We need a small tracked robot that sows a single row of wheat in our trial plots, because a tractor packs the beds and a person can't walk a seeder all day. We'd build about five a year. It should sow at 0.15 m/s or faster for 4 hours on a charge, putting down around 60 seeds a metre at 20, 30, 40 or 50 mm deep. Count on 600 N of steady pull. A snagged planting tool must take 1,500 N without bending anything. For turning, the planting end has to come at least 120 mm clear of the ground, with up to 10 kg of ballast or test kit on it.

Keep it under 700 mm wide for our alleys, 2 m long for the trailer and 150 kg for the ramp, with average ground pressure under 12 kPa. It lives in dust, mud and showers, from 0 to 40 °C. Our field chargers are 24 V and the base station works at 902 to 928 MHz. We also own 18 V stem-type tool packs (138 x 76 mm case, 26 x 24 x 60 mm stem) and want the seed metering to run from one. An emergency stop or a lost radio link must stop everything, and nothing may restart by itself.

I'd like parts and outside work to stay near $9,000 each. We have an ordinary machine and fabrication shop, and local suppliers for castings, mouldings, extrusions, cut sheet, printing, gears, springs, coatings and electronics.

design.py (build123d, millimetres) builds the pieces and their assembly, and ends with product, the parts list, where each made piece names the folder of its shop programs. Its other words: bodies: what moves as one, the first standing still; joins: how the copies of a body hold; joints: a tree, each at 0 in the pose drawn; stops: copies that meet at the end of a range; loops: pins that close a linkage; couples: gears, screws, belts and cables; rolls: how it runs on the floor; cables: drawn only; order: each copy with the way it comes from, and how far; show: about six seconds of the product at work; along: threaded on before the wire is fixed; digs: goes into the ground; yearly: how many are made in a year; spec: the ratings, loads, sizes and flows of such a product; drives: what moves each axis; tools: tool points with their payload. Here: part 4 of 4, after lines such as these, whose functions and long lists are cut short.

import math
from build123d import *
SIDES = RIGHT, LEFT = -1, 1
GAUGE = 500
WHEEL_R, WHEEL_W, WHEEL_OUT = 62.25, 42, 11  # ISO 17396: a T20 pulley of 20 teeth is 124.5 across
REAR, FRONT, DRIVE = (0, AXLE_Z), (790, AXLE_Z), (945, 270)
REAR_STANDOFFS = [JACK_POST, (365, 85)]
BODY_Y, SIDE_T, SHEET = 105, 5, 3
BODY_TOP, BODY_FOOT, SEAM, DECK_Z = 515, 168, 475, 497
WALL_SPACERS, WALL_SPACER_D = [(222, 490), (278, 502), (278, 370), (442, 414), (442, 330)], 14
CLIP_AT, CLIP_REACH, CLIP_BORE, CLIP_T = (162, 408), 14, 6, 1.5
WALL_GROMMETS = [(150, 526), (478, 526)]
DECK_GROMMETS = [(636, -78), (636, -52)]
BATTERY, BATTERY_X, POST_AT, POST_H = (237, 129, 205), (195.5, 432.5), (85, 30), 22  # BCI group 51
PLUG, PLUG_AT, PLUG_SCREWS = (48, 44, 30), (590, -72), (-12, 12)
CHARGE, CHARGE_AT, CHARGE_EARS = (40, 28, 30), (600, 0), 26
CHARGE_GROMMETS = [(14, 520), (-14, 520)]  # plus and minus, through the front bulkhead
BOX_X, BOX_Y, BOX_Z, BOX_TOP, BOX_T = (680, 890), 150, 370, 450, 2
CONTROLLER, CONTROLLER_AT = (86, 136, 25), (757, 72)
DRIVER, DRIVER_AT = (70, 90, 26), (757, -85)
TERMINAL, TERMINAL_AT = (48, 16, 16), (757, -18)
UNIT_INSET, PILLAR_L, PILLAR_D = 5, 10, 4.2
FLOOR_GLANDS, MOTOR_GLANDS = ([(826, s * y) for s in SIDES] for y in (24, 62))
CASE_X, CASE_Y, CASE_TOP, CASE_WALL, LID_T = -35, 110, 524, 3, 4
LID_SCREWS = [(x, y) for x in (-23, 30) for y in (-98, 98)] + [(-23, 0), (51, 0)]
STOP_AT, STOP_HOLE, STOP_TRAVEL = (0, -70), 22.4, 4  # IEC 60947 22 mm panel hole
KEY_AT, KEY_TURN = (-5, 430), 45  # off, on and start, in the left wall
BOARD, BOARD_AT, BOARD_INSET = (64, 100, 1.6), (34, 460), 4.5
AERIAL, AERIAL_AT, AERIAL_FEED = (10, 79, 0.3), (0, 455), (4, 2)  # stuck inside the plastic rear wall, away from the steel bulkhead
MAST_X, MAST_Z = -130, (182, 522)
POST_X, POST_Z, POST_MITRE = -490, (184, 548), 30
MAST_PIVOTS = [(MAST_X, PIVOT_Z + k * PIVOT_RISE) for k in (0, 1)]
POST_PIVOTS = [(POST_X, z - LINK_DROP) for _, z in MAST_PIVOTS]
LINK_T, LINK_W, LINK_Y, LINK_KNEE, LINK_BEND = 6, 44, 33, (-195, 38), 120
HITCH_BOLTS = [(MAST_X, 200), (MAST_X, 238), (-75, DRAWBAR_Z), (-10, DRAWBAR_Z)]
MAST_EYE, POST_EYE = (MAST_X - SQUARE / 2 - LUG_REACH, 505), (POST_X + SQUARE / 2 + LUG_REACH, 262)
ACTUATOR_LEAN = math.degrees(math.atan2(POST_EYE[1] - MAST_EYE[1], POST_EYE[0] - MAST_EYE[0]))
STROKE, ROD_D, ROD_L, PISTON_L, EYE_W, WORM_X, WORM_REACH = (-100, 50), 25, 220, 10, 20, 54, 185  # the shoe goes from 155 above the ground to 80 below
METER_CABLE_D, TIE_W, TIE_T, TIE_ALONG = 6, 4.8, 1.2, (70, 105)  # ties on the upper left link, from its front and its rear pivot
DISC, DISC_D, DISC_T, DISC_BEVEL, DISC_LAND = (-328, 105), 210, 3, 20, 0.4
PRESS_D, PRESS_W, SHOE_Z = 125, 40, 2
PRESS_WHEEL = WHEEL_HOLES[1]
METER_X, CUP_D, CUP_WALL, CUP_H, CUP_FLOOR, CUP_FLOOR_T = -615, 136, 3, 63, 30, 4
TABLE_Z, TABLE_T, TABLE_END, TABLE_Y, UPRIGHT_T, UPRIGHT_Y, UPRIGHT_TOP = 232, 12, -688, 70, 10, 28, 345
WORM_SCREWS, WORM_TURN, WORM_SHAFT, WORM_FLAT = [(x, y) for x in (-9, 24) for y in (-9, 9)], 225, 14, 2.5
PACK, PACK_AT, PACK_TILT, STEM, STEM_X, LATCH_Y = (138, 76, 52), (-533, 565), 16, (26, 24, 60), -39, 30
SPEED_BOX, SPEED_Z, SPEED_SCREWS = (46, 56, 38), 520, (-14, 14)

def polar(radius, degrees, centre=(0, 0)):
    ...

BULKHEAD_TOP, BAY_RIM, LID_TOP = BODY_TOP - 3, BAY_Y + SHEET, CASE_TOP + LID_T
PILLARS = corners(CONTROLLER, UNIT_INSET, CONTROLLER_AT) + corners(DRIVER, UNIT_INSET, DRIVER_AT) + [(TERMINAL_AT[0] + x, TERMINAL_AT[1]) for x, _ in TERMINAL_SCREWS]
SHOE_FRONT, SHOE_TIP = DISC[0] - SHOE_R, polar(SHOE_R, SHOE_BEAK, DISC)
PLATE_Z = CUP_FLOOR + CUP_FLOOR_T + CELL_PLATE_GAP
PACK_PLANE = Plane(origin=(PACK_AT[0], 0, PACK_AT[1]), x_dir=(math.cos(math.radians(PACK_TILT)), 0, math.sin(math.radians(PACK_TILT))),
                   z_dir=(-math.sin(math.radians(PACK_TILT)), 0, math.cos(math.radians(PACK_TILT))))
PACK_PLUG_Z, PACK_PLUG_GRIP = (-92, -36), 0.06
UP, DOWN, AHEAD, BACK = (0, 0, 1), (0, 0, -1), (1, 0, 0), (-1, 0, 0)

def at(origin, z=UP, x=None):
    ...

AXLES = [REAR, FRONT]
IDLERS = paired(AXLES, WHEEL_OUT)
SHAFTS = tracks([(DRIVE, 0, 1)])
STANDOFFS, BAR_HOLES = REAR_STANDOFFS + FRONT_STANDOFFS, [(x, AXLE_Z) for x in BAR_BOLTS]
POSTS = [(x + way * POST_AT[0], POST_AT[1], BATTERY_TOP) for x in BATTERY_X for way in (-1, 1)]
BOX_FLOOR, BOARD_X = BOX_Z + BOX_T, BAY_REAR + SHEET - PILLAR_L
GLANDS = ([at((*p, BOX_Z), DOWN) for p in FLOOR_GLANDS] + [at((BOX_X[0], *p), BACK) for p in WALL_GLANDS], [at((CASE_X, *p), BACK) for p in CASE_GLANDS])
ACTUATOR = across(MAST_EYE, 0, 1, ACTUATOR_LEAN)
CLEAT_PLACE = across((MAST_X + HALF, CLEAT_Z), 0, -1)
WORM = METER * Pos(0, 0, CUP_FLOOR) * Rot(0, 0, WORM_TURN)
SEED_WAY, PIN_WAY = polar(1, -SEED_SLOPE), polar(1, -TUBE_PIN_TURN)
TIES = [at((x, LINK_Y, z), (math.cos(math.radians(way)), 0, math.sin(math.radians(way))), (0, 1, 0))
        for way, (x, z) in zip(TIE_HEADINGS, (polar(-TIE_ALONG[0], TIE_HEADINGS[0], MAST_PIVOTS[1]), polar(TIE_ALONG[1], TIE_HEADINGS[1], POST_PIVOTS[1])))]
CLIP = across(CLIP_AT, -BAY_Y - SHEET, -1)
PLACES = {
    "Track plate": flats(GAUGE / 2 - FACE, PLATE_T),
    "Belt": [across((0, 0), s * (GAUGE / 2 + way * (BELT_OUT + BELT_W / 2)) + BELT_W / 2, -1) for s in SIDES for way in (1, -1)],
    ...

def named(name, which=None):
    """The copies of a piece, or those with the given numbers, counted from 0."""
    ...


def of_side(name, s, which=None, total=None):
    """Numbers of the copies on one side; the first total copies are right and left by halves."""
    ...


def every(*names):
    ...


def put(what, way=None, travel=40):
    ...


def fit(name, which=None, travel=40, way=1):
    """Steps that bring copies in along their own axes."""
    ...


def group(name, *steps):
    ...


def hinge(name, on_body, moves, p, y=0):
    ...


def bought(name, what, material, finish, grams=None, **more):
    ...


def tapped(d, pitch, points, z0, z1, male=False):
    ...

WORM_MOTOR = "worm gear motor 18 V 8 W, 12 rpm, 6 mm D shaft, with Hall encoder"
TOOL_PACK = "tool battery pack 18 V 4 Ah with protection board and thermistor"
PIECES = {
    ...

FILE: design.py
    **bought("Meter motor shaft", WORM_MOTOR, "steel C45", "steel", 10, threads=tapped(3, 0.5, [(0, 0)], WORM_SHAFT, WORM_SHAFT - 8)),
    **bought("Pack", TOOL_PACK, "PC-ABS", "#2d302e plastic", 660), **bought("Pack bumper", TOOL_PACK, "PC-ABS", "#a9c22f plastic", 10),
    **bought("Pack base", TOOL_PACK, "PC-ABS", "#d5d9da plastic", 50),
    **bought("Pack plug", "push-on contact cap for 18 V stem packs, with 3 A fuse", "PA6", "#6f74a8 plastic", 30),
    **bought("Meter driver", "motor speed controller 18 V 3 A in a sealed case", "ABS", "#3a2a26 plastic", 70),
}

# The piece that each pressed-in or welded-in part sits in
HOSTS = {
    "Body nut": (["Floor"] * 5 + ["Rear bulkhead"] * 3 + ["Front bulkhead"] * 3 + ["Deck"] * 2 + ["Nose shelf"] * 2) * 2 + ["Nose shelf"] * 4,
    "Clinch nut": ["Front box base"] * 4 + ["Rear bulkhead"] * 4 + ["Deck"] * 4,
    "Crush sleeve": ["Mast"] * 2 + ["Post"] * 2 + ["Mast"] * 2 + ["Drawbar"] * 4, "Arm sleeve": ["Post"] * 3,
    "Small rivet nut": ["Mast"] * 4 + ["Post"] * 2, "Large rivet nut": ["Post"] * 4,
}


def within(name, host):
    return [k for k, owner in enumerate(HOSTS[name]) if owner == host]


def hosted_joins(kind, *names):
    return [[copy, f"{host}-1", kind] for name in names for copy, host in zip(named(name), HOSTS[name])]


BODIES = {"frame": ["Floor-1"]}
JOINTS, COUPLES, DRIVES, WHEELS, TRACK_GROUPS, TRACK_STEPS = [], [], [], [], [], []
LID_INSERTS, CUP_INSERTS = range(len(LID_SCREWS)), range(len(LID_SCREWS), len(PLACES["Small insert"]))
JOINS = ([[ring, f"Idler-{k // 2 + 1}", "press"] for k, ring in enumerate(named("Tolerance ring"))]
         + [[bearing, ring, "press"] for bearing, ring in zip(named("Wheel bearing outer"), named("Tolerance ring"))]
         + [[standoff, f"{'Rear' if p in REAR_STANDOFFS else 'Front'} bracket-{k // len(STANDOFFS) + 1}", "press"]
            for k, (standoff, p) in enumerate(zip(named("Standoff"), STANDOFFS * 2))]
         + [[pin, collar, "press"] for pin, collar in zip(named("Tube pin"), named("Tube flange"))]
         + [[bearing, plate, "press"] for bearing, plate in zip(named("Drive bearing outer"), named("Track plate"))]
         + [[bearing, hub, "press"] for bearing, hub in zip(named("Hub bearing outer"), ["Disc hub-1"] * 2 + ["Press wheel-1"] * 2)]
         + [[f"Pivot bush-{k + 1}", f"Link-{k // 4 * 2 + k % 2 + 1}", "press"] for k in range(8)]
         + [[pillar, wall, "press"] for pillar, wall in zip(named("Pillar"), ["Front box base-1"] * len(PILLARS) + ["Rear bulkhead-1"] * 4)]
         + hosted_joins("press", "Body nut", "Clinch nut") + hosted_joins("crimp", "Small rivet nut", "Large rivet nut") + [["Clip stud-1", "Bay wall-1", "press"]]
         + [[stud, f"Bay wall-{k // len(WALL_SPACERS) + 1}", "press"] for k, stud in enumerate(named("Wall stud"))]
         # the knurled inserts are melted in
         + [[insert, "Rear box-1", "press"] for insert in named("Rear box insert")]
         + [[insert, piece, "press"] for insert, piece in zip(named("Small insert"), ["Rear box-1"] * len(LID_INSERTS) + ["Meter cup-1"] * len(CUP_INSERTS))]
         + [[terminal, battery, "clamp"] for terminal, battery in zip(every("Minus terminal", "Battery terminal", "Plus terminal"),
                 ["Battery-1"] * 2 + ["Battery-2"] * 2)]
         # TIG welds; those of the sleeves are dressed flush
         + hosted_joins("weld", "Crush sleeve", "Arm sleeve")
         + [[lug, tube, "weld"] for lug, tube in zip(named("Actuator lug"), ["Mast-1"] * 2 + ["Post-1"] * 2)] + [["Mast cap-1", "Mast-1", "weld"]]
         + [[cheek, "Guard band-1", "weld"] for cheek in named("Guard cheek")]
         + [[pad, wall, "glue"] for pad, wall in zip(every("Battery pad", "End pad"), every("Floor", "Rear bulkhead", "Front bulkhead"))]
         + [["Seed wiper-1", "Cut off hood-1", "glue"], ["Aerial-1", "Rear box-1", "glue"], ["Pack-1", "Battery dock-1", "snap"]]
         + [[corner, "Front box base-1", "glue"] for corner in named("Box corner")] + [[tie, "Link-4", "tie"] for tie in named("Cable tie")]
         + [[seal, piece, "glue"] for seal, piece in zip(every("Cover gasket", "Wall gasket", "Lid gasket"), every("Front box cover", "Rear box", "Rear box"))]
         + [["Pack plug-1", "Pack-1", "press"]])  # it pushes on and pulls off by hand, held by its spring contacts

for s, word in zip(SIDES, ("right", "left")):
    def own(name, *which, total=None):
        return of_side(name, s, which or None, total)

    def mine(name, *which, total=None):
        return named(name, own(name, *which, total=total))

    def retainer(k):
        """The outer (0) or inner (1) retainer with its screws; the first one on is the stop for pressing the bearing in."""
        return fit("Bearing retainer", own("Bearing retainer", k), 10) + fit("Retainer screw", own("Retainer screw", 3 * k, 3 * k + 1, 3 * k + 2), 15)

    out, inward, last, drive = (0, s, 0), (0, -s, 0), [len(IDLERS) + (s == LEFT)], f"{word} track"
    BODIES[f"{word} drive"] = ([copy for name in ("Drive shaft", "Sprocket", "Sprocket flange", "Flange screw", "Gear key", "Sprocket key", "Drive bearing inner",
                                                  "Gearmotor output") for copy in mine(name)]
                               + mine("Axle collar", 2, 3) + mine("Sprocket cap") + named("Axle screw", last))
    JOINTS.append(hinge(drive, "frame", f"{word} drive", DRIVE, s * GAUGE / 2))
    DRIVES.append({"joint": drive, "by": mine("Gearmotor") + mine("Gearmotor output"), "rated": 55, "peak": 110, "speed": 150, "brake": True})
    WHEELS.append([drive, mine("Sprocket", 0)[0]])
    for k, wheel in enumerate(f"{word} {end} {half} idler" for end in ("rear", "front") for half in ("outer", "inner")):
        way = 1 - 2 * (k % 2)
        BODIES[wheel] = mine("Idler", k) + mine("Tolerance ring", 2 * k, 2 * k + 1) + mine("Wheel bearing outer", 2 * k, 2 * k + 1)
        JOINTS.append(hinge(wheel, "frame", wheel, AXLES[k // 2], s * (GAUGE / 2 + way * (WHEEL_OUT + WHEEL_W / 2))))
        COUPLES.append({"follows": wheel, "drive": drive, "between": mine("Idler", k) + mine("Sprocket", k % 2), "belt": mine("Belt", k % 2)[0]})
        TRACK_GROUPS.append(group(wheel, put(mine("Idler", k)), put(mine("Tolerance ring", 2 * k), (0, -s * way, 0), 20),
                                  put(mine("Tolerance ring", 2 * k + 1), (0, s * way, 0), 25),
                                  put(mine("Wheel bearing outer", 2 * k) + mine("Wheel bearing inner", 2 * k), (0, -s * way, 0), 20),
                                  put(mine("Axle spacer", k, total=len(IDLERS)), (0, s * way, 0)),
                                  put(mine("Wheel bearing outer", 2 * k + 1) + mine("Wheel bearing inner", 2 * k + 1), (0, s * way, 0), 25)))
    key_way = tuple(Plane(SHAFTS[s == LEFT]).x_dir)
    TRACK_GROUPS += [
        *[group(f"{word} tension bar {k + 1}", put(mine("Tension bar", k)), fit("Jack screw", own("Jack screw", k), 55), fit("Jack nut", own("Jack nut", k)))
          for k in (0, 1)],
        group(f"{word} shaft", put(mine("Drive shaft")), put(mine("Gear key") + mine("Sprocket key", 1), key_way, 10), put(mine("Sprocket", 1), out, 95),
              put(mine("Sprocket flange", 1), inward, 80), fit("Flange screw", own("Flange screw", *range(5, 10)), 15), put(mine("Axle collar", 3), out, 55)),
        group(f"{word} track unit", put(mine("Track plate")), retainer(s == RIGHT), put(mine("Drive bearing outer") + mine("Drive bearing inner"), (0, -1, 0), 20),
              retainer(s == LEFT), fit("Slide rail", own("Slide rail"), 10),
              fit("Rail screw", own("Rail screw"), 55), put(mine("Axle", 1), out, 60), fit("Axle collar", own("Axle collar", 0, 1), 50),
              put([f"@{word} tension bar 2"], inward, 10), put(mine("Axle", 0), out, 65), put(named("Axle spacer", last), out, 60),
              put([f"@{word} tension bar 1"], out, 50),
              fit("Tension washer", own("Tension washer"), 10), fit("Tension bolt", own("Tension bolt")), fit("Tension nut", own("Tension nut"), 20),
              fit("Axle shim", own("Axle shim"), 45),
              [put([f"@{word} {end} {half} idler"], way, 50) for end in ("rear", "front") for half, way in (("outer", out), ("inner", inward))],
              fit("Axle cap", own("Axle cap"), 15), fit("Axle screw", own("Axle screw", total=len(IDLERS)), 25),
              put([f"@{word} shaft"], inward, 50), put(mine("Axle collar", 2), out), put(mine("Sprocket key", 0), key_way, 10), put(mine("Sprocket", 0), out),
              fit("Sprocket cap", own("Sprocket cap"), 25), fit("Axle screw", last, 35)),
        group(f"{word} gearmotor", put(mine("Gearmotor") + mine("Gearmotor output")), fit("Encoder", own("Encoder"), 10), fit("Encoder screw", own("Encoder screw"), 15)),
        group(f"{word} front bracket", put(mine("Front bracket")), put(mine("Standoff", 2, 3, 4), out, 12), put(mine("Tube flange", 3), inward, 10),
              fit("Bracket screw", own("Bracket screw", 4, 5, 6, 7), 25),
              put([f"@{word} gearmotor"], inward, 10), fit("Gearmotor screw", own("Gearmotor screw"), 25)),
        group(f"{word} rear bracket", put(mine("Rear bracket")), put(mine("Standoff", 0, 1), out, 12), put(mine("Tube flange", 2), inward, 10),
              fit("Bracket screw", own("Bracket screw", 0, 1, 2, 3), 25)),
        group(f"{word} jack post", put(mine("Jack post bolt")), put(mine("Jack post"), inward, 125)),
    ]
    TRACK_STEPS += [
        put([f"@{word} rear bracket"], out), put([f"@{word} front bracket"], out, 200), *fit("Tube pin", own("Tube pin"), 60),
        *fit("Tube set screw", own("Tube set screw"), 12), put([f"@{word} track unit"], out, 90), *fit("Standoff bolt", own("Standoff bolt"), 95),
        put([f"@{word} jack post"], out, 125), *fit("Standoff nut", own("Standoff nut"), 28),
        {"put": mine("Belt"), "in_place": "wound"},  # both slide on from outside over the slackened wheels, the inner one first
        put(mine("Sprocket flange", 0), out, 10), *fit("Flange screw", own("Flange screw", *range(5)), 15),
    ]

LINKS = [f"{height} {word} link" for word in ("right", "left") for height in ("lower", "upper")]
for k, link in enumerate(LINKS):
    BODIES[link] = named("Link", [k]) + named("Pivot bush", [k // 2 * 4 + k % 2, k // 2 * 4 + k % 2 + 2])
    JOINTS.append(hinge(link, "frame", link, MAST_PIVOTS[k % 2], (k // 2 * 2 - 1) * (LINK_Y + LINK_T / 2)))
BODIES[LINKS[3]] += named("Cable tie")

BODIES |= {
    "row unit": (every("Post", "Opener arm", "Wheel strap", "Arm bolt", "Arm nut", "Guard cheek", "Guard band", "Guard screw", "Hub bearing inner", "Hub spacer",
                       "Disc spacer", "Wheel spacer", "Disc bolt", "Wheel bolt", "Hub nut", "Seed tube", "Furrow shoe", "Shoe spacer", "Shoe bolt", "Shoe nut",
                       "Strap screw", "Strap nut", "Meter bracket", "Meter screw",
                       "Meter cup", "Cup screw", "Meter motor", "Meter motor screw", "Cut off hood", "Hood screw", "Battery dock", "Dock bolt", "Dock nut", "Pack",
                       "Pack bumper", "Pack base", "Pack plug", "Meter driver", "Arm sleeve", "Guard nut", "Large rivet nut", "Meter washer", "Seed wiper",
                       "Ballast carrier", "Carrier screw")
                 + named("Actuator lug", [2, 3]) + named("Pivot sleeve", [2, 3, 6, 7]) + named("Pivot washer", [2, 3, 6, 7]) + named("Pivot bolt", [2, 3])
                 + named("Pivot nut", [2, 3]) + ["Eye bolt-1", "Eye washer-2", "Eye nut-2"] + named("Small insert", CUP_INSERTS) + named("Driver screw", [2, 3])
                 + named("Crush sleeve", within("Crush sleeve", "Post")) + named("Small rivet nut", within("Small rivet nut", "Post"))),
    "actuator": ["Actuator-1"], "rod": ["Actuator rod-1"], "stop knob": ["Stop knob-1"], "key": ["Key barrel-1"],
    "disc": every("Disc hub", "Opener disc", "Disc screw") + named("Hub bearing outer", [0, 1]),
    "press wheel": ["Press wheel-1"] + named("Hub bearing outer", [2, 3]),
    "cell plate": every("Cell plate", "Meter motor shaft", "Plate screw", "Plate driver", "Driver set screw"),
}
ROD_WAY = polar(1, ACTUATOR_LEAN)
JOINTS += [
    hinge("row unit", LINKS[0], "row unit", POST_PIVOTS[0], -LINK_Y - LINK_T / 2), hinge("actuator swing", "frame", "actuator", MAST_EYE),
    {"name": "lift", "type": "slide", "on": "actuator", "moves": "rod", "at": [POST_EYE[0], 0, POST_EYE[1]], "axis": [ROD_WAY[0], 0, ROD_WAY[1]], "range": list(STROKE)},
    hinge("opener disc", "row unit", "disc", DISC), hinge("press wheel", "row unit", "press wheel", PRESS_WHEEL),
    {"name": "seed meter", "type": "hinge", "on": "row unit", "moves": "cell plate", "at": [METER_X, 0, TABLE_Z + PLATE_Z], "axis": [0, 0, 1]},
    {"name": "stop button", "type": "slide", "on": "frame", "moves": "stop knob", "at": [*STOP_AT, LID_TOP], "axis": [0, 0, -1], "range": [0, STOP_TRAVEL],
     "holds_by": ["Stop knob-1", "Stop switch-1"]},
    hinge("key switch", "frame", "key", KEY_AT, CASE_Y) | {"range": [-KEY_TURN, KEY_TURN], "holds_by": ["Key barrel-1", "Key switch-1"]},
]
DRIVES += [{"joint": "lift", "by": ["Actuator-1", "Actuator rod-1"], "rated": 1500, "peak": 2000, "speed": 12,
            "brake": True},  # it has no brake, but locks itself
           {"joint": "seed meter", "by": ["Meter motor-1", "Meter motor shaft-1"], "rated": 1.5, "peak": 2.5, "speed": 72}]
LOOPS = ([{"between": [link, "row unit"], "at": [POST_X, (k // 2 * 2 - 1) * (LINK_Y + LINK_T / 2), POST_PIVOTS[k % 2][1]], "axis": [0, 1, 0]}
          for k, link in enumerate(LINKS) if k]
         + [{"between": ["rod", "row unit"], "at": [POST_EYE[0], 0, POST_EYE[1]], "axis": [0, 1, 0]}])

RIGHTWARD, LEFTWARD = (0, -1, 0), (0, 1, 0)
PACK_UP, TUBE_DOWN = tuple(PACK_PLANE.z_dir), (SEED_WAY[0], 0, SEED_WAY[1])
BOX_GLANDS = range(len(GLANDS[0]))
BOX_PILLARS, BOARD_PILLARS = range(len(PILLARS)), range(len(PILLARS), len(PLACES["Pillar"]))
BACK_GLANDS = range(len(GLANDS[0]), len(PLACES["Cable gland"]))


def hub(name, k, spacer, *first):
    """A wheel with its two bearings and its spacers."""
    return group(name, *first, put(named("Hub bearing outer", [2 * k]) + named("Hub bearing inner", [2 * k]), RIGHTWARD, 20), put(named("Hub spacer", [k]), LEFTWARD),
                 put(named("Hub bearing outer", [2 * k + 1]) + named("Hub bearing inner", [2 * k + 1]), LEFTWARD, 20), fit(spacer, travel=10))


def link_set(k):
    """A link with its bushes; a right one also takes its sleeves, washers and bolts, which then carry everything on the left."""
    pivots = [k % 2, k % 2 + 2]
    steps = [put(named("Link", [k])), put(named("Pivot bush", [k // 2 * 4 + n for n in pivots]), LEFTWARD if k < 2 else RIGHTWARD, 10)]
    if k < 2:
        steps += [put(named("Pivot sleeve", pivots), LEFTWARD, 20), put(named("Pivot washer", pivots), RIGHTWARD, 10), put(named("Pivot bolt", pivots), RIGHTWARD, 105)]
    return group(LINKS[k], *steps)


def into(host, *names):
    """Steps that set these parts into one piece."""
    return [step for name in names for step in fit(name, within(name, host), 55 if "sleeve" in name else 16)]


ORDER = [
    put(["Floor-1"]), *into("Floor", "Body nut"), group("drawbar", put(["Drawbar-1"]), into("Drawbar", "Crush sleeve")), put(["@drawbar"], DOWN, 60),
    put(every("Drawbar yoke"), UP, 10), *fit("Drawbar bolt", travel=80), *fit("Drawbar nut", travel=25),
    group("rear box", put(["Rear box-1"]), fit("Rear box insert", travel=12), fit("Small insert", LID_INSERTS, 10), fit("Cable gland", BACK_GLANDS, 12),
          fit("Gland nut", BACK_GLANDS, 10), put(every("Key switch", "Key barrel"), LEFTWARD, 45), fit("Key nut", travel=42), fit("Wall gasket", travel=10),
          fit("Lid gasket", travel=10), fit("Aerial", travel=110)),
    group("rear wall", put(["Rear bulkhead-1"]), into("Rear bulkhead", "Body nut", "Clinch nut"), fit("Pillar", BOARD_PILLARS, 14, -1), fit("Sealing grommet", travel=10),
          put(every("Interface board", "Contactor", "Fuse holder"), BACK, 15),
          fit("Unit screw", BOARD_PILLARS, 12), fit("Ear screw", travel=12), put(["@rear box"], BACK, 70), fit("Rear box screw", travel=15)),
    group("front wall", put(["Front bulkhead-1"]), into("Front bulkhead", "Body nut"), fit("Grommet", [6, 7], 10)), put(["@rear wall"], UP, 20), put(["@front wall"], UP, 20),
    *[group(f"bay wall {k + 1}", put(named("Bay wall", [k])), fit("Wall stud", of_side("Wall stud", s), 15, -1), fit("Clip stud", [0] * (s == RIGHT), 15, -1),
            fit("Grommet", [2 * k, 2 * k + 1], 10)) for k, s in enumerate(SIDES)],
    put(["@bay wall 1"], UP, 260), put(["@bay wall 2"], UP, 260), *fit("Cable clip", travel=12), *fit("Clip nut", travel=12),
    *fit("Wall spacer", travel=20), *[put(named(name, [0]), RIGHTWARD, 20) for name in ("Rear side plate", "Front side plate")],
    group("deck", put(["Deck-1"]), into("Deck", "Body nut", "Clinch nut"), fit("Grommet", [4, 5], 10), put(["Power plug-1"], UP, 10), fit("Plug screw"),
          put(["Charge socket-1"], UP, 10), fit("Charge screw", travel=12)),
    put(["@deck"], UP, 50),
    group("shelf", put(["Nose shelf-1"]), into("Nose shelf", "Body nut")), put(["@shelf"], UP, 60),
    *fit("Side screw", of_side("Side screw", RIGHT), 15), *[put(named(name, [1]), LEFTWARD, 20) for name in ("Rear side plate", "Front side plate")],
    *fit("Side screw", of_side("Side screw", LEFT), 15), *fit("Wall screw", travel=20), *fit("Opening grommet", travel=12),
    *fit("Tube flange", [0, 1, 4, 5], 10), *fit("Body flange screw", travel=30), *fit("Body flange nut", travel=16), put(every("Cross tube"), RIGHTWARD, 340),
    *TRACK_GROUPS, *TRACK_STEPS,
    group("front box", put(["Front box base-1"]), fit("Pillar", BOX_PILLARS, 14, -1), into("Front box base", "Clinch nut"), fit("Box corner", travel=80),
          fit("Cable gland", BOX_GLANDS, 12), fit("Gland nut", BOX_GLANDS, 10), fit("Motor gland", travel=12), fit("Motor gland nut", travel=10)),
    {"put": ["@front box"], "path": [[0, 0, 30], [40, 0, 0], [0, 0, 120]]}, *fit("Box screw", travel=15), put(every("Controller", "Motor driver", "Brake terminal"), UP, 70),
    *fit("Unit screw", BOX_PILLARS, 30),
    group("cover", put(["Front box cover-1"]), put(["Cover gasket-1"], DOWN, 85)), put(["@cover"], UP, 90), *fit("Cover screw", travel=12),
    group("lid", put(["Rear lid-1"]), put(every("Stop switch", "Stop knob"), UP, 45), fit("Stop nut", travel=42)), put(["@lid"], UP, 50), *fit("Lid screw", travel=15),
    group("mast", put(["Mast-1"]), into("Mast", "Crush sleeve"), put(named("Actuator lug", [0, 1]), BACK, 10), put(["Mast cap-1"], UP, 10),
          into("Mast", "Small rivet nut"),
          put(["Cable cleat-1"], AHEAD, 10), fit("Cleat screw", travel=32),
          put(["Actuator driver-1"], LEFTWARD, 10), fit("Driver screw", [0, 1], 16)),
    put(["@mast"], BACK, 30), put(["Hitch plate-1"], RIGHTWARD, 10), put(["Hitch plate-2"], LEFTWARD, 10), *fit("Hitch bolt", travel=85), *fit("Hitch nut", travel=25),
    hub("disc", 0, "Disc spacer", put(["Disc hub-1"]), put(["Opener disc-1"], RIGHTWARD, 25), fit("Disc screw", travel=15)),
    hub("press wheel", 1, "Wheel spacer", put(["Press wheel-1"])),
    group("guard", put(["Guard band-1"]), put(["Guard cheek-1"], RIGHTWARD, 10), put(["Guard cheek-2"], LEFTWARD, 10)),
    group("hood", put(["Cut off hood-1"]), fit("Seed wiper", travel=10)), group("plate driver", put(["Plate driver-1"]), fit("Driver set screw", travel=8)),
    group("meter cup", put(["Meter cup-1"]), fit("Small insert", CUP_INSERTS, 10), put(every("Meter motor", "Meter motor shaft"), DOWN, 50), fit("Meter motor screw"),
          put(["@plate driver"], UP)),
    group("meter", put(["Meter bracket-1"]), put(["@meter cup"], UP, 30), fit("Cup screw", travel=25)),
    group("shoe", put(["Furrow shoe-1"]), fit("Shoe spacer", travel=12), put(["Seed tube-1"], [-v for v in TUBE_DOWN], 30)),
    *[group(f"arm {k + 1}", put(named("Opener arm", [k])), put(named("Wheel strap", [k]), way, 10), fit("Strap screw", [k], 25), fit("Strap nut", [k], 14))
      for k, way in enumerate((RIGHTWARD, LEFTWARD))],
    group("row unit", put(["Post-1"]), into("Post", "Crush sleeve", "Arm sleeve"), put(named("Actuator lug", [2, 3]), AHEAD, 10),
          into("Post", "Small rivet nut", "Large rivet nut"),
          put(["Meter driver-1"], AHEAD, 10), fit("Driver screw", [2, 3], 16), put(["@meter"], BACK, 20), fit("Meter washer", travel=10),
          fit("Meter screw", travel=30), put(["Ballast carrier-1"], BACK, 10), fit("Carrier screw", travel=25), put(["@shoe"], TUBE_DOWN, 30), put(["@arm 1"], RIGHTWARD, 20), put(["@arm 2"], LEFTWARD, 20), fit("Arm bolt", travel=85),
          fit("Arm nut", travel=20), fit("Shoe bolt", travel=80), fit("Shoe nut", travel=20),
          put(["@guard"], AHEAD, 120), fit("Guard screw", travel=25),
          [{"put": named("Guard nut", of_side("Guard nut", s)), "path": [[0, -11 * s, 0], [200, 0, -150]]} for s in SIDES],
          put(["@disc"], (0.8, 0, -0.6), 200), fit("Disc bolt", travel=70), fit("Hub nut", [0], 25), put(["@press wheel"], (-0.7, 0, -0.7), 90), fit("Wheel bolt", travel=95),
          fit("Hub nut", [1], 25), put(["Battery dock-1"], UP, 110), fit("Dock bolt", travel=65), fit("Dock nut", travel=15)),
    put(every("Actuator", "Actuator rod"), (ROD_WAY[0], 0, ROD_WAY[1])), *fit("Load pin", travel=55), *fit("Eye washer", [0], 16), *fit("Eye nut", [0], 18),
    put(["@row unit"], BACK, 60), *fit("Eye bolt", travel=55), *fit("Eye washer", [1], 16), *fit("Eye nut", [1], 18),
    *[link_set(k) for k in range(len(LINKS))], *[put([f"@{link}"], RIGHTWARD, 90) for link in LINKS[:2]], *fit("Pivot sleeve", of_side("Pivot sleeve", LEFT)),
    *[put([f"@{link}"], LEFTWARD, 30) for link in LINKS[2:]], *fit("Pivot washer", of_side("Pivot washer", LEFT), 25), *fit("Pivot nut", travel=25),
    {"put": named("Cable tie"), "in_place": "tied"},
    put(["Cell plate-1"], UP), *fit("Plate screw", travel=25), put(["@hood"], UP, 30), *fit("Hood screw", travel=14),
    put(every("Pack", "Pack bumper", "Pack base"), PACK_UP, 70), put(["Pack plug-1"], [-v for v in PACK_UP], 30),
    put(["Battery pad-1"], UP, 260), *fit("End pad", travel=10), *[put([battery], UP, 260) for battery in named("Battery")], put(every("Battery clamp"), UP),
    *fit("Clamp washer", travel=10), *fit("Clamp screw", travel=20), put(every("Minus terminal", "Battery terminal", "Plus terminal"), UP, 30),
]


# ---------------------------------------------------------------- wiring


def lead(d, finish, *stations, body="frame"):
    """A cable through stations (x, y, z) or (x, y, z, heading); a name among them changes the body."""
    stops = []
    for station in stations:
        if isinstance(station, str):
            body = station
        else:
            stops.append((body, Vector(*station[:3]), station[3:]))
    through = []
    for k, (owner, point, heading) in enumerate(stops):
        legs = [(b[1] - a[1]).normalized() for a, b in zip(stops[max(k - 1, 0):], stops[max(k, 1):k + 2])]
        way = Vector(*heading[0]) if heading else legs[0] + legs[-1]
        through.append([owner, [round(v, 1) for v in point], [round(v, 3) for v in way.normalized()]])
    return {"d": d, "finish": finish, "through": through}


def on_piece(place, x, y, z, heading):
    """A station given in a piece's own coordinates."""
    spot = place * at((x, y, z), heading)
    return (*spot.position, tuple(Plane(spot).z_dir))


def via(place, start, end):
    """Two stations on the axis of a gland or grommet, from start to end along it."""
    plane = Plane(place)
    return [(*plane.offset(z).origin, tuple(plane.z_dir * math.copysign(1, end - start))) for z in (start, end)]


def grommet(k, way, name="Grommet"):
    return via(PLACES[name][k], *(-2, SHEET + 2)[::way])


def sealed(k, way):
    return grommet(k, way, "Sealing grommet")


def gland(k, way, name="Cable gland"):
    return via(PLACES[name][k], *(-9, 25)[::way])


SHEATH, RED, GREY, PINK = "black rubber", "#a8231f plastic", "#8e8f8a plastic", "#e0457f plastic"
LEAD_Z, PLUG_Z = WALL_GROMMETS[0][1], DECK_Z + 21
PLUG_REAR, PLUG_FRONT = PLUG_AT[0] - PLUG[0] / 2, PLUG_AT[0] + PLUG[0] / 2
CONTROLLER_TOP, DRIVER_TOP, TERMINAL_TOP = (BOX_Z + PILLAR_L + unit[2] for unit in (CONTROLLER, DRIVER, TERMINAL))
BOARD_FACE, DRIVER_FRONT = BOARD_X - BOARD[2], DRIVER_AT[0] + DRIVER[0] / 2
HANK = [(*(p := polar(40 + 3 * (k % 3), 60 * k, (686, -46))), 489 + 0.6 * k - 0.45 * (p[0] - 686)) for k in range(3, 32)]

# Supply rails
#   24 V battery: two 12 V batteries in series. The plus lead (6 mm2, fine-stranded silicone) has a 60 A fuse on its post and runs to the fuse block in the rear box.
#     A second minus lead runs to the block's minus bus, for the board and the actuator.
#   Charging socket: plus through a 30 A fuse of its own on the plus post, minus straight from the minus post, both in 4 mm2.
#   24 V switched, 40 A fuse: contactor, power plug and motor driver (2 x 32 A; each track motor takes 10 A, 20 A at its peak), all in 6 mm2.
#   24 V switched, 7.5 A fuse behind the contactor: actuator driver (10 A; the actuator takes 4 A), by 2 x 1 mm2.
#   24 V control, 3 A fuse: interface board (2 A fuse of its own) and key switch, by 0.75 mm2. With the key off nothing draws current.
#   12 V, 1 A: converter on the interface board, for the controller, through the pink multicore, and for the load pin.
#   3.3 V, 0.5 A: second converter there, for the radio, the actuator's potentiometer and the meter's encoder.
#   5 V, 0.1 A: the controller's output, for both track encoders.
#   18 V, 3 A fused: the tool pack. Its plus runs through the meter cable to the run relay's second contact and back to the meter driver (the motor takes 1 A).
# Loads and inputs
#   Track motors: motor driver M1 and M2, by the two motor cables (2 x 2.5 + 2 x 0.5 mm2). Motor driver: the controller's serial port, which also returns the currents.
#   Brakes, 2 x 0.4 A: the board's MOSFET, by a pair of the pink multicore, the brake terminal and the thin pair of each motor cable.
#   Track encoders: the controller's counters, by the encoder cables. Actuator: actuator driver, by the actuator cable.
#   End switches and potentiometer: the grey lead. Load pin: its own lead. Both go on to the board in the actuator driver's signal cable.
#   Meter motor and its encoder: the green lead to the meter driver. Pulses and pack voltage go on to the controller, which paces the plate by the tracks and stops on a jam.
#   Both planter drivers: controller outputs, by the pink multicore, the board and the two planter cables.
#   Radio: the controller's second serial port, by the pink multicore. Aerial: the radio's U.FL socket, by its own coaxial lead.
# Depth: the controller trims the actuator so that the load pin reads a set down force, and the press wheel rides on the soil.
# Stop circuit
#   The key's start position pulls in the run relay on the board, which holds itself through the stop button and the controller's watchdog output.
#   The relay feeds the contactor's coil (0.17 A), the brakes and the meter driver. Stop button, lost radio, a hung controller or a flat battery drop it:
#   all four drives are cut and the brakes close, until the key is turned to start again.
CABLES = [
    lead(6, SHEATH, (POSTS[1][0] + 29, POST_AT[1], LEAD_Z), (POSTS[2][0] - 29, POST_AT[1], LEAD_Z)),  # series link
    lead(6, SHEATH, (POSTS[3][0], 1, LEAD_Z, RIGHTWARD), (495, -33, LEAD_Z), *grommet(1, 1), (452, -96, 526, BACK), (300, -93, 524), (190, -92, 514), (125, -84, 486),
         *sealed(2, -1), (47, -72, 481), (42, -48, 492, (0, 0.7, 0.7))),  # battery plus to fuse block
    lead(5, RED, (38, -47, 505, BACK), (32, -47, 505, BACK), (7, -42, 483, DOWN), (24, -34, 462, AHEAD)),  # 40 A fuse to contactor
    lead(6, SHEATH, (24, -34, 431, BACK), (-2, -60, 445, RIGHTWARD), (28, -84, 456, AHEAD), *sealed(1, 1), (125, -77, 468), (185, -76, 505), (250, -77, 515),
         (470, -78, 515), (540, -83, PLUG_Z, AHEAD), (PLUG_REAR, -83, PLUG_Z, AHEAD)),  # contactor to plug
    lead(3, RED, (24, -31, 434, BACK), (10, -24, 450, UP), (14, -27, 490), (38, -34, 500, AHEAD)),  # contactor to 7.5 A fuse
    lead(6, SHEATH, (POSTS[0][0], 1, LEAD_Z, RIGHTWARD), (120, -22, LEAD_Z), *grommet(0, 1), (180, -100, 527, AHEAD), (330, -83, 532), (480, -85, 533), (540, -76, 524),
         (PLUG_REAR, -74, PLUG_Z + 4, AHEAD)),  # minus
    lead(4, RED, (POSTS[3][0] + 15, *CHARGE_GROMMETS[0], AHEAD), *grommet(6, 1), (CHARGE_AT[0] - CHARGE[1] / 2, *CHARGE_GROMMETS[0], AHEAD)),  # charging plus
    lead(4, SHEATH, (POSTS[0][0], 1, 517, RIGHTWARD), (145, -30, 513, AHEAD), (490, -30, 513, AHEAD), *grommet(7, 1),
         (CHARGE_AT[0] - CHARGE[1] / 2, *CHARGE_GROMMETS[1], AHEAD)),  # charging minus, along the battery tops
    *[lead(5, colour, (PLUG_FRONT, y, PLUG_Z + 5, AHEAD), *grommet(4 + k, 1), (DECK_GROMMETS[k][0], y, 433, DOWN), *gland(2 + k, -1),
           (DRIVER_AT[0] - DRIVER[0] / 2, y - 4, DRIVER_TOP - 6, (0.9, 0, -0.4)))
      for k, (colour, (_, y)) in enumerate(zip((RED, SHEATH), DECK_GROMMETS))],  # plug to motor driver
    lead(9, SHEATH, (DRIVER_FRONT, -66, 401, (1, 0, 0.35)), *gland(0, 1, "Motor gland"), (856, -62, 315, AHEAD)),  # right track motor and brake
    lead(9, SHEATH, (DRIVER_FRONT, -55, 401, (0.7, 0.5, 0.5)), (820, -10, 420), (826, 30, 420, LEFTWARD), (826, 62, 388, DOWN), *gland(1, 1, "Motor gland"),
         (856, 62, 315, AHEAD)),  # left track motor and brake
    *[lead(4, GREY, (CONTROLLER_AT[0] + CONTROLLER[0] / 2, 21 + 4 * s, 401, (1, min(s, 0) * 0.7, 0)), *gland(k, 1), (845, s * 12, 320), (889, s * 11, 306, (0.9, 0, -0.4)))
      for k, s in enumerate(SIDES)],  # encoders
    lead(4, GREY, (775, 24, CONTROLLER_TOP, UP), (780, -21, CONTROLLER_TOP + 18), (786, -56, DRIVER_TOP, DOWN)),  # serial line
    lead(3, PINK, (BOX_X[0] + 10, -10, 411, AHEAD), (725, -16, 412), (TERMINAL_AT[0] - 9, TERMINAL_AT[1], TERMINAL_TOP, DOWN)),  # brake pair to its terminal
    *[lead(3, SHEATH, (TERMINAL_AT[0] + 9, TERMINAL_AT[1] + 4 * s, TERMINAL_TOP, UP), (788, TERMINAL_AT[1] + 11 * s, 413), (814, 40 * s - 6, 408), (x - 4, y - 4 * s, BOX_Z + 9, DOWN))
      for s, (x, y) in zip(SIDES, MOTOR_GLANDS)],  # brake terminal to the motor cables' thin pairs, which leave the sheath inside the glands
    lead(6, PINK, (728, 30, CONTROLLER_TOP, UP), (721, 11, 429), *gland(4, 1), (637, -10, 431, UP), (663, -11, 464), (666, -7, 496), (653, -23, 512), *HANK,
         (660, 20, 520), (600, 72, 520), (545, 86, 519, BACK), (200, 88, 518, BACK), (126, 84, 482), *sealed(4, -1), (40, 90, 474, BACK), (22, 74, 476, RIGHTWARD),
         (BOARD_FACE - 9, 55, 479, AHEAD)),  # controller to board
    lead(3, RED, (38, -21, 503, BACK), (24, -3, 502), (BOARD_FACE - 10, 14, 496, AHEAD)),  # 3 A fuse to board
    lead(6, SHEATH, (POSTS[0][0] + 15, POST_AT[1], LEAD_Z, AHEAD), *grommet(2, 1), (150, 90, 503, DOWN), (120, 82, 452), *sealed(3, -1), (28, 56, 448), (14, 10, 474),
         (20, -18, 492), (38, -27, 495, AHEAD)),  # battery minus to the minus bus
    lead(3, SHEATH, (38, -21, 496, BACK), (26, -4, 493), (BOARD_FACE - 10, 14, 491, AHEAD)),  # minus bus to board
    lead(5, SHEATH, (KEY_AT[0], CASE_Y - 40, KEY_AT[1], RIGHTWARD), (2, 36, 452), (24, 18, 476), (BOARD_FACE - 10, 14, 479, AHEAD)),  # key switch
    *[lead(2, colour, (STOP_AT[0] + 4 * s, STOP_AT[1], LID_TOP - 40, DOWN), (-6 + 2 * s, -37, 470 + 2 * s), (20, -3, 462 + 2 * s), (BOARD_FACE - 10, 14, 465 + 1.3 * s, AHEAD))
      for s, colour in zip(SIDES, (RED, SHEATH))],  # stop button
    *[lead(2, colour, (44, -15, 446 + 4 * s, LEFTWARD), (36, 1, 450 + 3 * s), (BOARD_FACE - 10, 14, 455 + 1.3 * s, AHEAD))
      for s, colour in zip(SIDES, (RED, SHEATH))],  # contactor coil
    lead(6, SHEATH, (38, -38, 508, BACK), (-14, -44, 492, DOWN), (-20, -56, 448), (14, -81, 436, AHEAD), *sealed(0, 1), (130, -92, 450), (180, -92, 460, AHEAD),
         (200, -82, 441, DOWN), *via(CLIP * at((0, CLIP_REACH, CLIP_BORE / 2 + CLIP_T + 0.2), AHEAD), 6, -6), (126, -92, 412), (140, -131, 370), (150, -121, 320),
         (173, -123, 225), (150, -100, 160), (70, -90, 135), (-17, -80, 135), (-45, -60, 202), (-64, -50, 300), (-78, -10, 345), (-68, 34, 368),
         (-100, 55, 375, BACK)),  # 7.5 A fuse and minus bus to actuator driver
    lead(5, SHEATH, (BOARD_FACE - 9, 55, 446, BACK), (11, 67, 474), *gland(6, 1), (-85, 70, 470), (-76, 62, 422), (-100, 55, 405, BACK)),  # board to actuator driver
    lead(5, SHEATH, (-150, 55, 426, UP), (-112, 62, 470), (-92, 48, 535), (-112, 28, 565), (-160, 16, 560), "actuator", on_piece(ACTUATOR, 22, 74, 16, (0.2, 1, 0)),
         on_piece(ACTUATOR, 1, 132, 13, (0, 1, 0)), on_piece(ACTUATOR, 27, 160, 10, AHEAD)),  # actuator motor
    lead(4, GREY, (-160, 36, 426, UP), (-160, -3, 442), (-160, -38, 421), (-208, -52, 369), (-265, -50, 352), "actuator", on_piece(ACTUATOR, 204, -4, -44, (0.3, 0.3, 1)),
         on_piece(ACTUATOR, 207, 0, -21.5, UP)),  # end switches and potentiometer
    lead(3, SHEATH, (MAST_EYE[0], 23, MAST_EYE[1] - 9, DOWN), (-166, 28, 468), (-166, 40, 445), (-163, 50, 426, DOWN)),  # load pin
    lead(METER_CABLE_D, SHEATH, (BOARD_FACE - 9, 55, 426, BACK), (8, 44, 470), *gland(5, 1), (-82, 45, 489, (-1, 0, -0.4)), *via(CLEAT_PLACE * Pos(METER_CABLE_D / 2, 0), -27, 27),
         (-96, -56, 492), (-90, -60, 524), (-108, -20, 546), (-146, 46, 536),
         "upper left link", *[spot for tie in TIES for spot in via(tie * Pos(LINK_T + METER_CABLE_D / 2, 0), 8, -8)], (-432, 50, 487),
         "row unit", (-474, 76, 508), (-464, 56, 536), (-452, SPEED_BOX[0] / 2, 537, RIGHTWARD)),  # board to meter driver
    *[lead(2.5, colour, on_piece(PACK_PLANE.location, STEM_X, 4 * s, PACK_PLUG_Z[0], DOWN), (-540, 10 + 3 * s, 425), (-522, 34 + 1.5 * s, 405), (-460, 34 + 1.5 * s, 398),
           (-405, 16 + 2 * s, 402), (-394, 6 + 2 * s, 430), (-426 + 2 * s, -4, 464), (-436 + 2 * s, -8, 492, UP), body="row unit")
      for s, colour in zip(SIDES, (RED, SHEATH))],  # tool pack to meter driver
    lead(4, "#2e9a6a plastic", (-450, -12, 492, DOWN), (-455, -6, 440), (-456, 16, 396), (-472, 33, 372), (-520, 34, 326), (-542, 34, 280), (-546, 24, 262), (-541, 0, 258),
         (-547, -28, 264), (-560, -46, 268), (-580, -64, 254), (-594, -80, 241), (METER_X + 9.5, -68, 237, (0, 1, 0)), (METER_X + 2, -55, 239), (METER_X - 10, -52, 244),
         on_piece(WORM, 50, 15, -12.5, (0, -1, 0)), body="row unit"),  # meter motor and its encoder
    lead(1.2, SHEATH, (BOARD_FACE - 4, 42, 415, BACK), (25, 38, 400), (0, 20, 375), (-14, 4, 400), (-12, 0, 440),
         on_piece(PLACES["Aerial"][0], 0, 0, AERIAL_FEED[1], DOWN)),  # radio to aerial
]


product = {
    "name": "Tracked single-row planting robot",
    "yearly": 5,
    "pieces": PIECES,
    "bodies": BODIES,
    "joins": JOINS,
    "joints": JOINTS,
    "loops": LOOPS,
    "couples": COUPLES,
    "drives": DRIVES,
    "stops": [{"joint": "lift", "at": end, "between": ["Actuator rod-1", "Actuator-1"]}
              for end in STROKE] + [{"joint": "stop button", "at": STOP_TRAVEL, "between": ["Stop knob-1", "Stop switch-1"]}],
    "rolls": {"along": [1, 0, 0], "wheels": WHEELS},
    "digs": ["Opener disc-1", "Furrow shoe-1", "Press wheel-1"],
    "tools": [{"on": "Post-1", "at": [DISC[0], 0, 0], "payload_kg": 10}],
    "cables": CABLES,
    "order": ORDER,
    "show": [{"move": {"lift": -90}, "seconds": 1.2}, {"move": {"roll": 150}, "seconds": 0.8}, {"move": {"lift": 19.5}, "seconds": 1.2},
             {"move": {"roll": 600, "seed meter": 160, "press wheel": 413, "opener disc": 245}, "seconds": 2.8, "steady": True}, {"move": {"lift": -60}, "seconds": 1}],
    "spec": {"grams": 133000, "size": [None, 640, None], "volts": 24, "watts": 480, "run_hours": 4,
             "loads": [{"on": "Mast-1", "newtons": 1500, "way": [-1, 0, 0], "at": [MAST_X, 0, HITCH_BOLTS[0][1]]},
                       {"on": "Opener disc-1", "newtons": 400, "way": [-0.7, 0, 0.7], "at": [DISC[0], 0, 0]},
                       {"on": "Furrow shoe-1", "newtons": 1500, "way": [-1, 0, 0], "at": [SHOE_FRONT, 0, SHOE_Z + 8]}]},
}
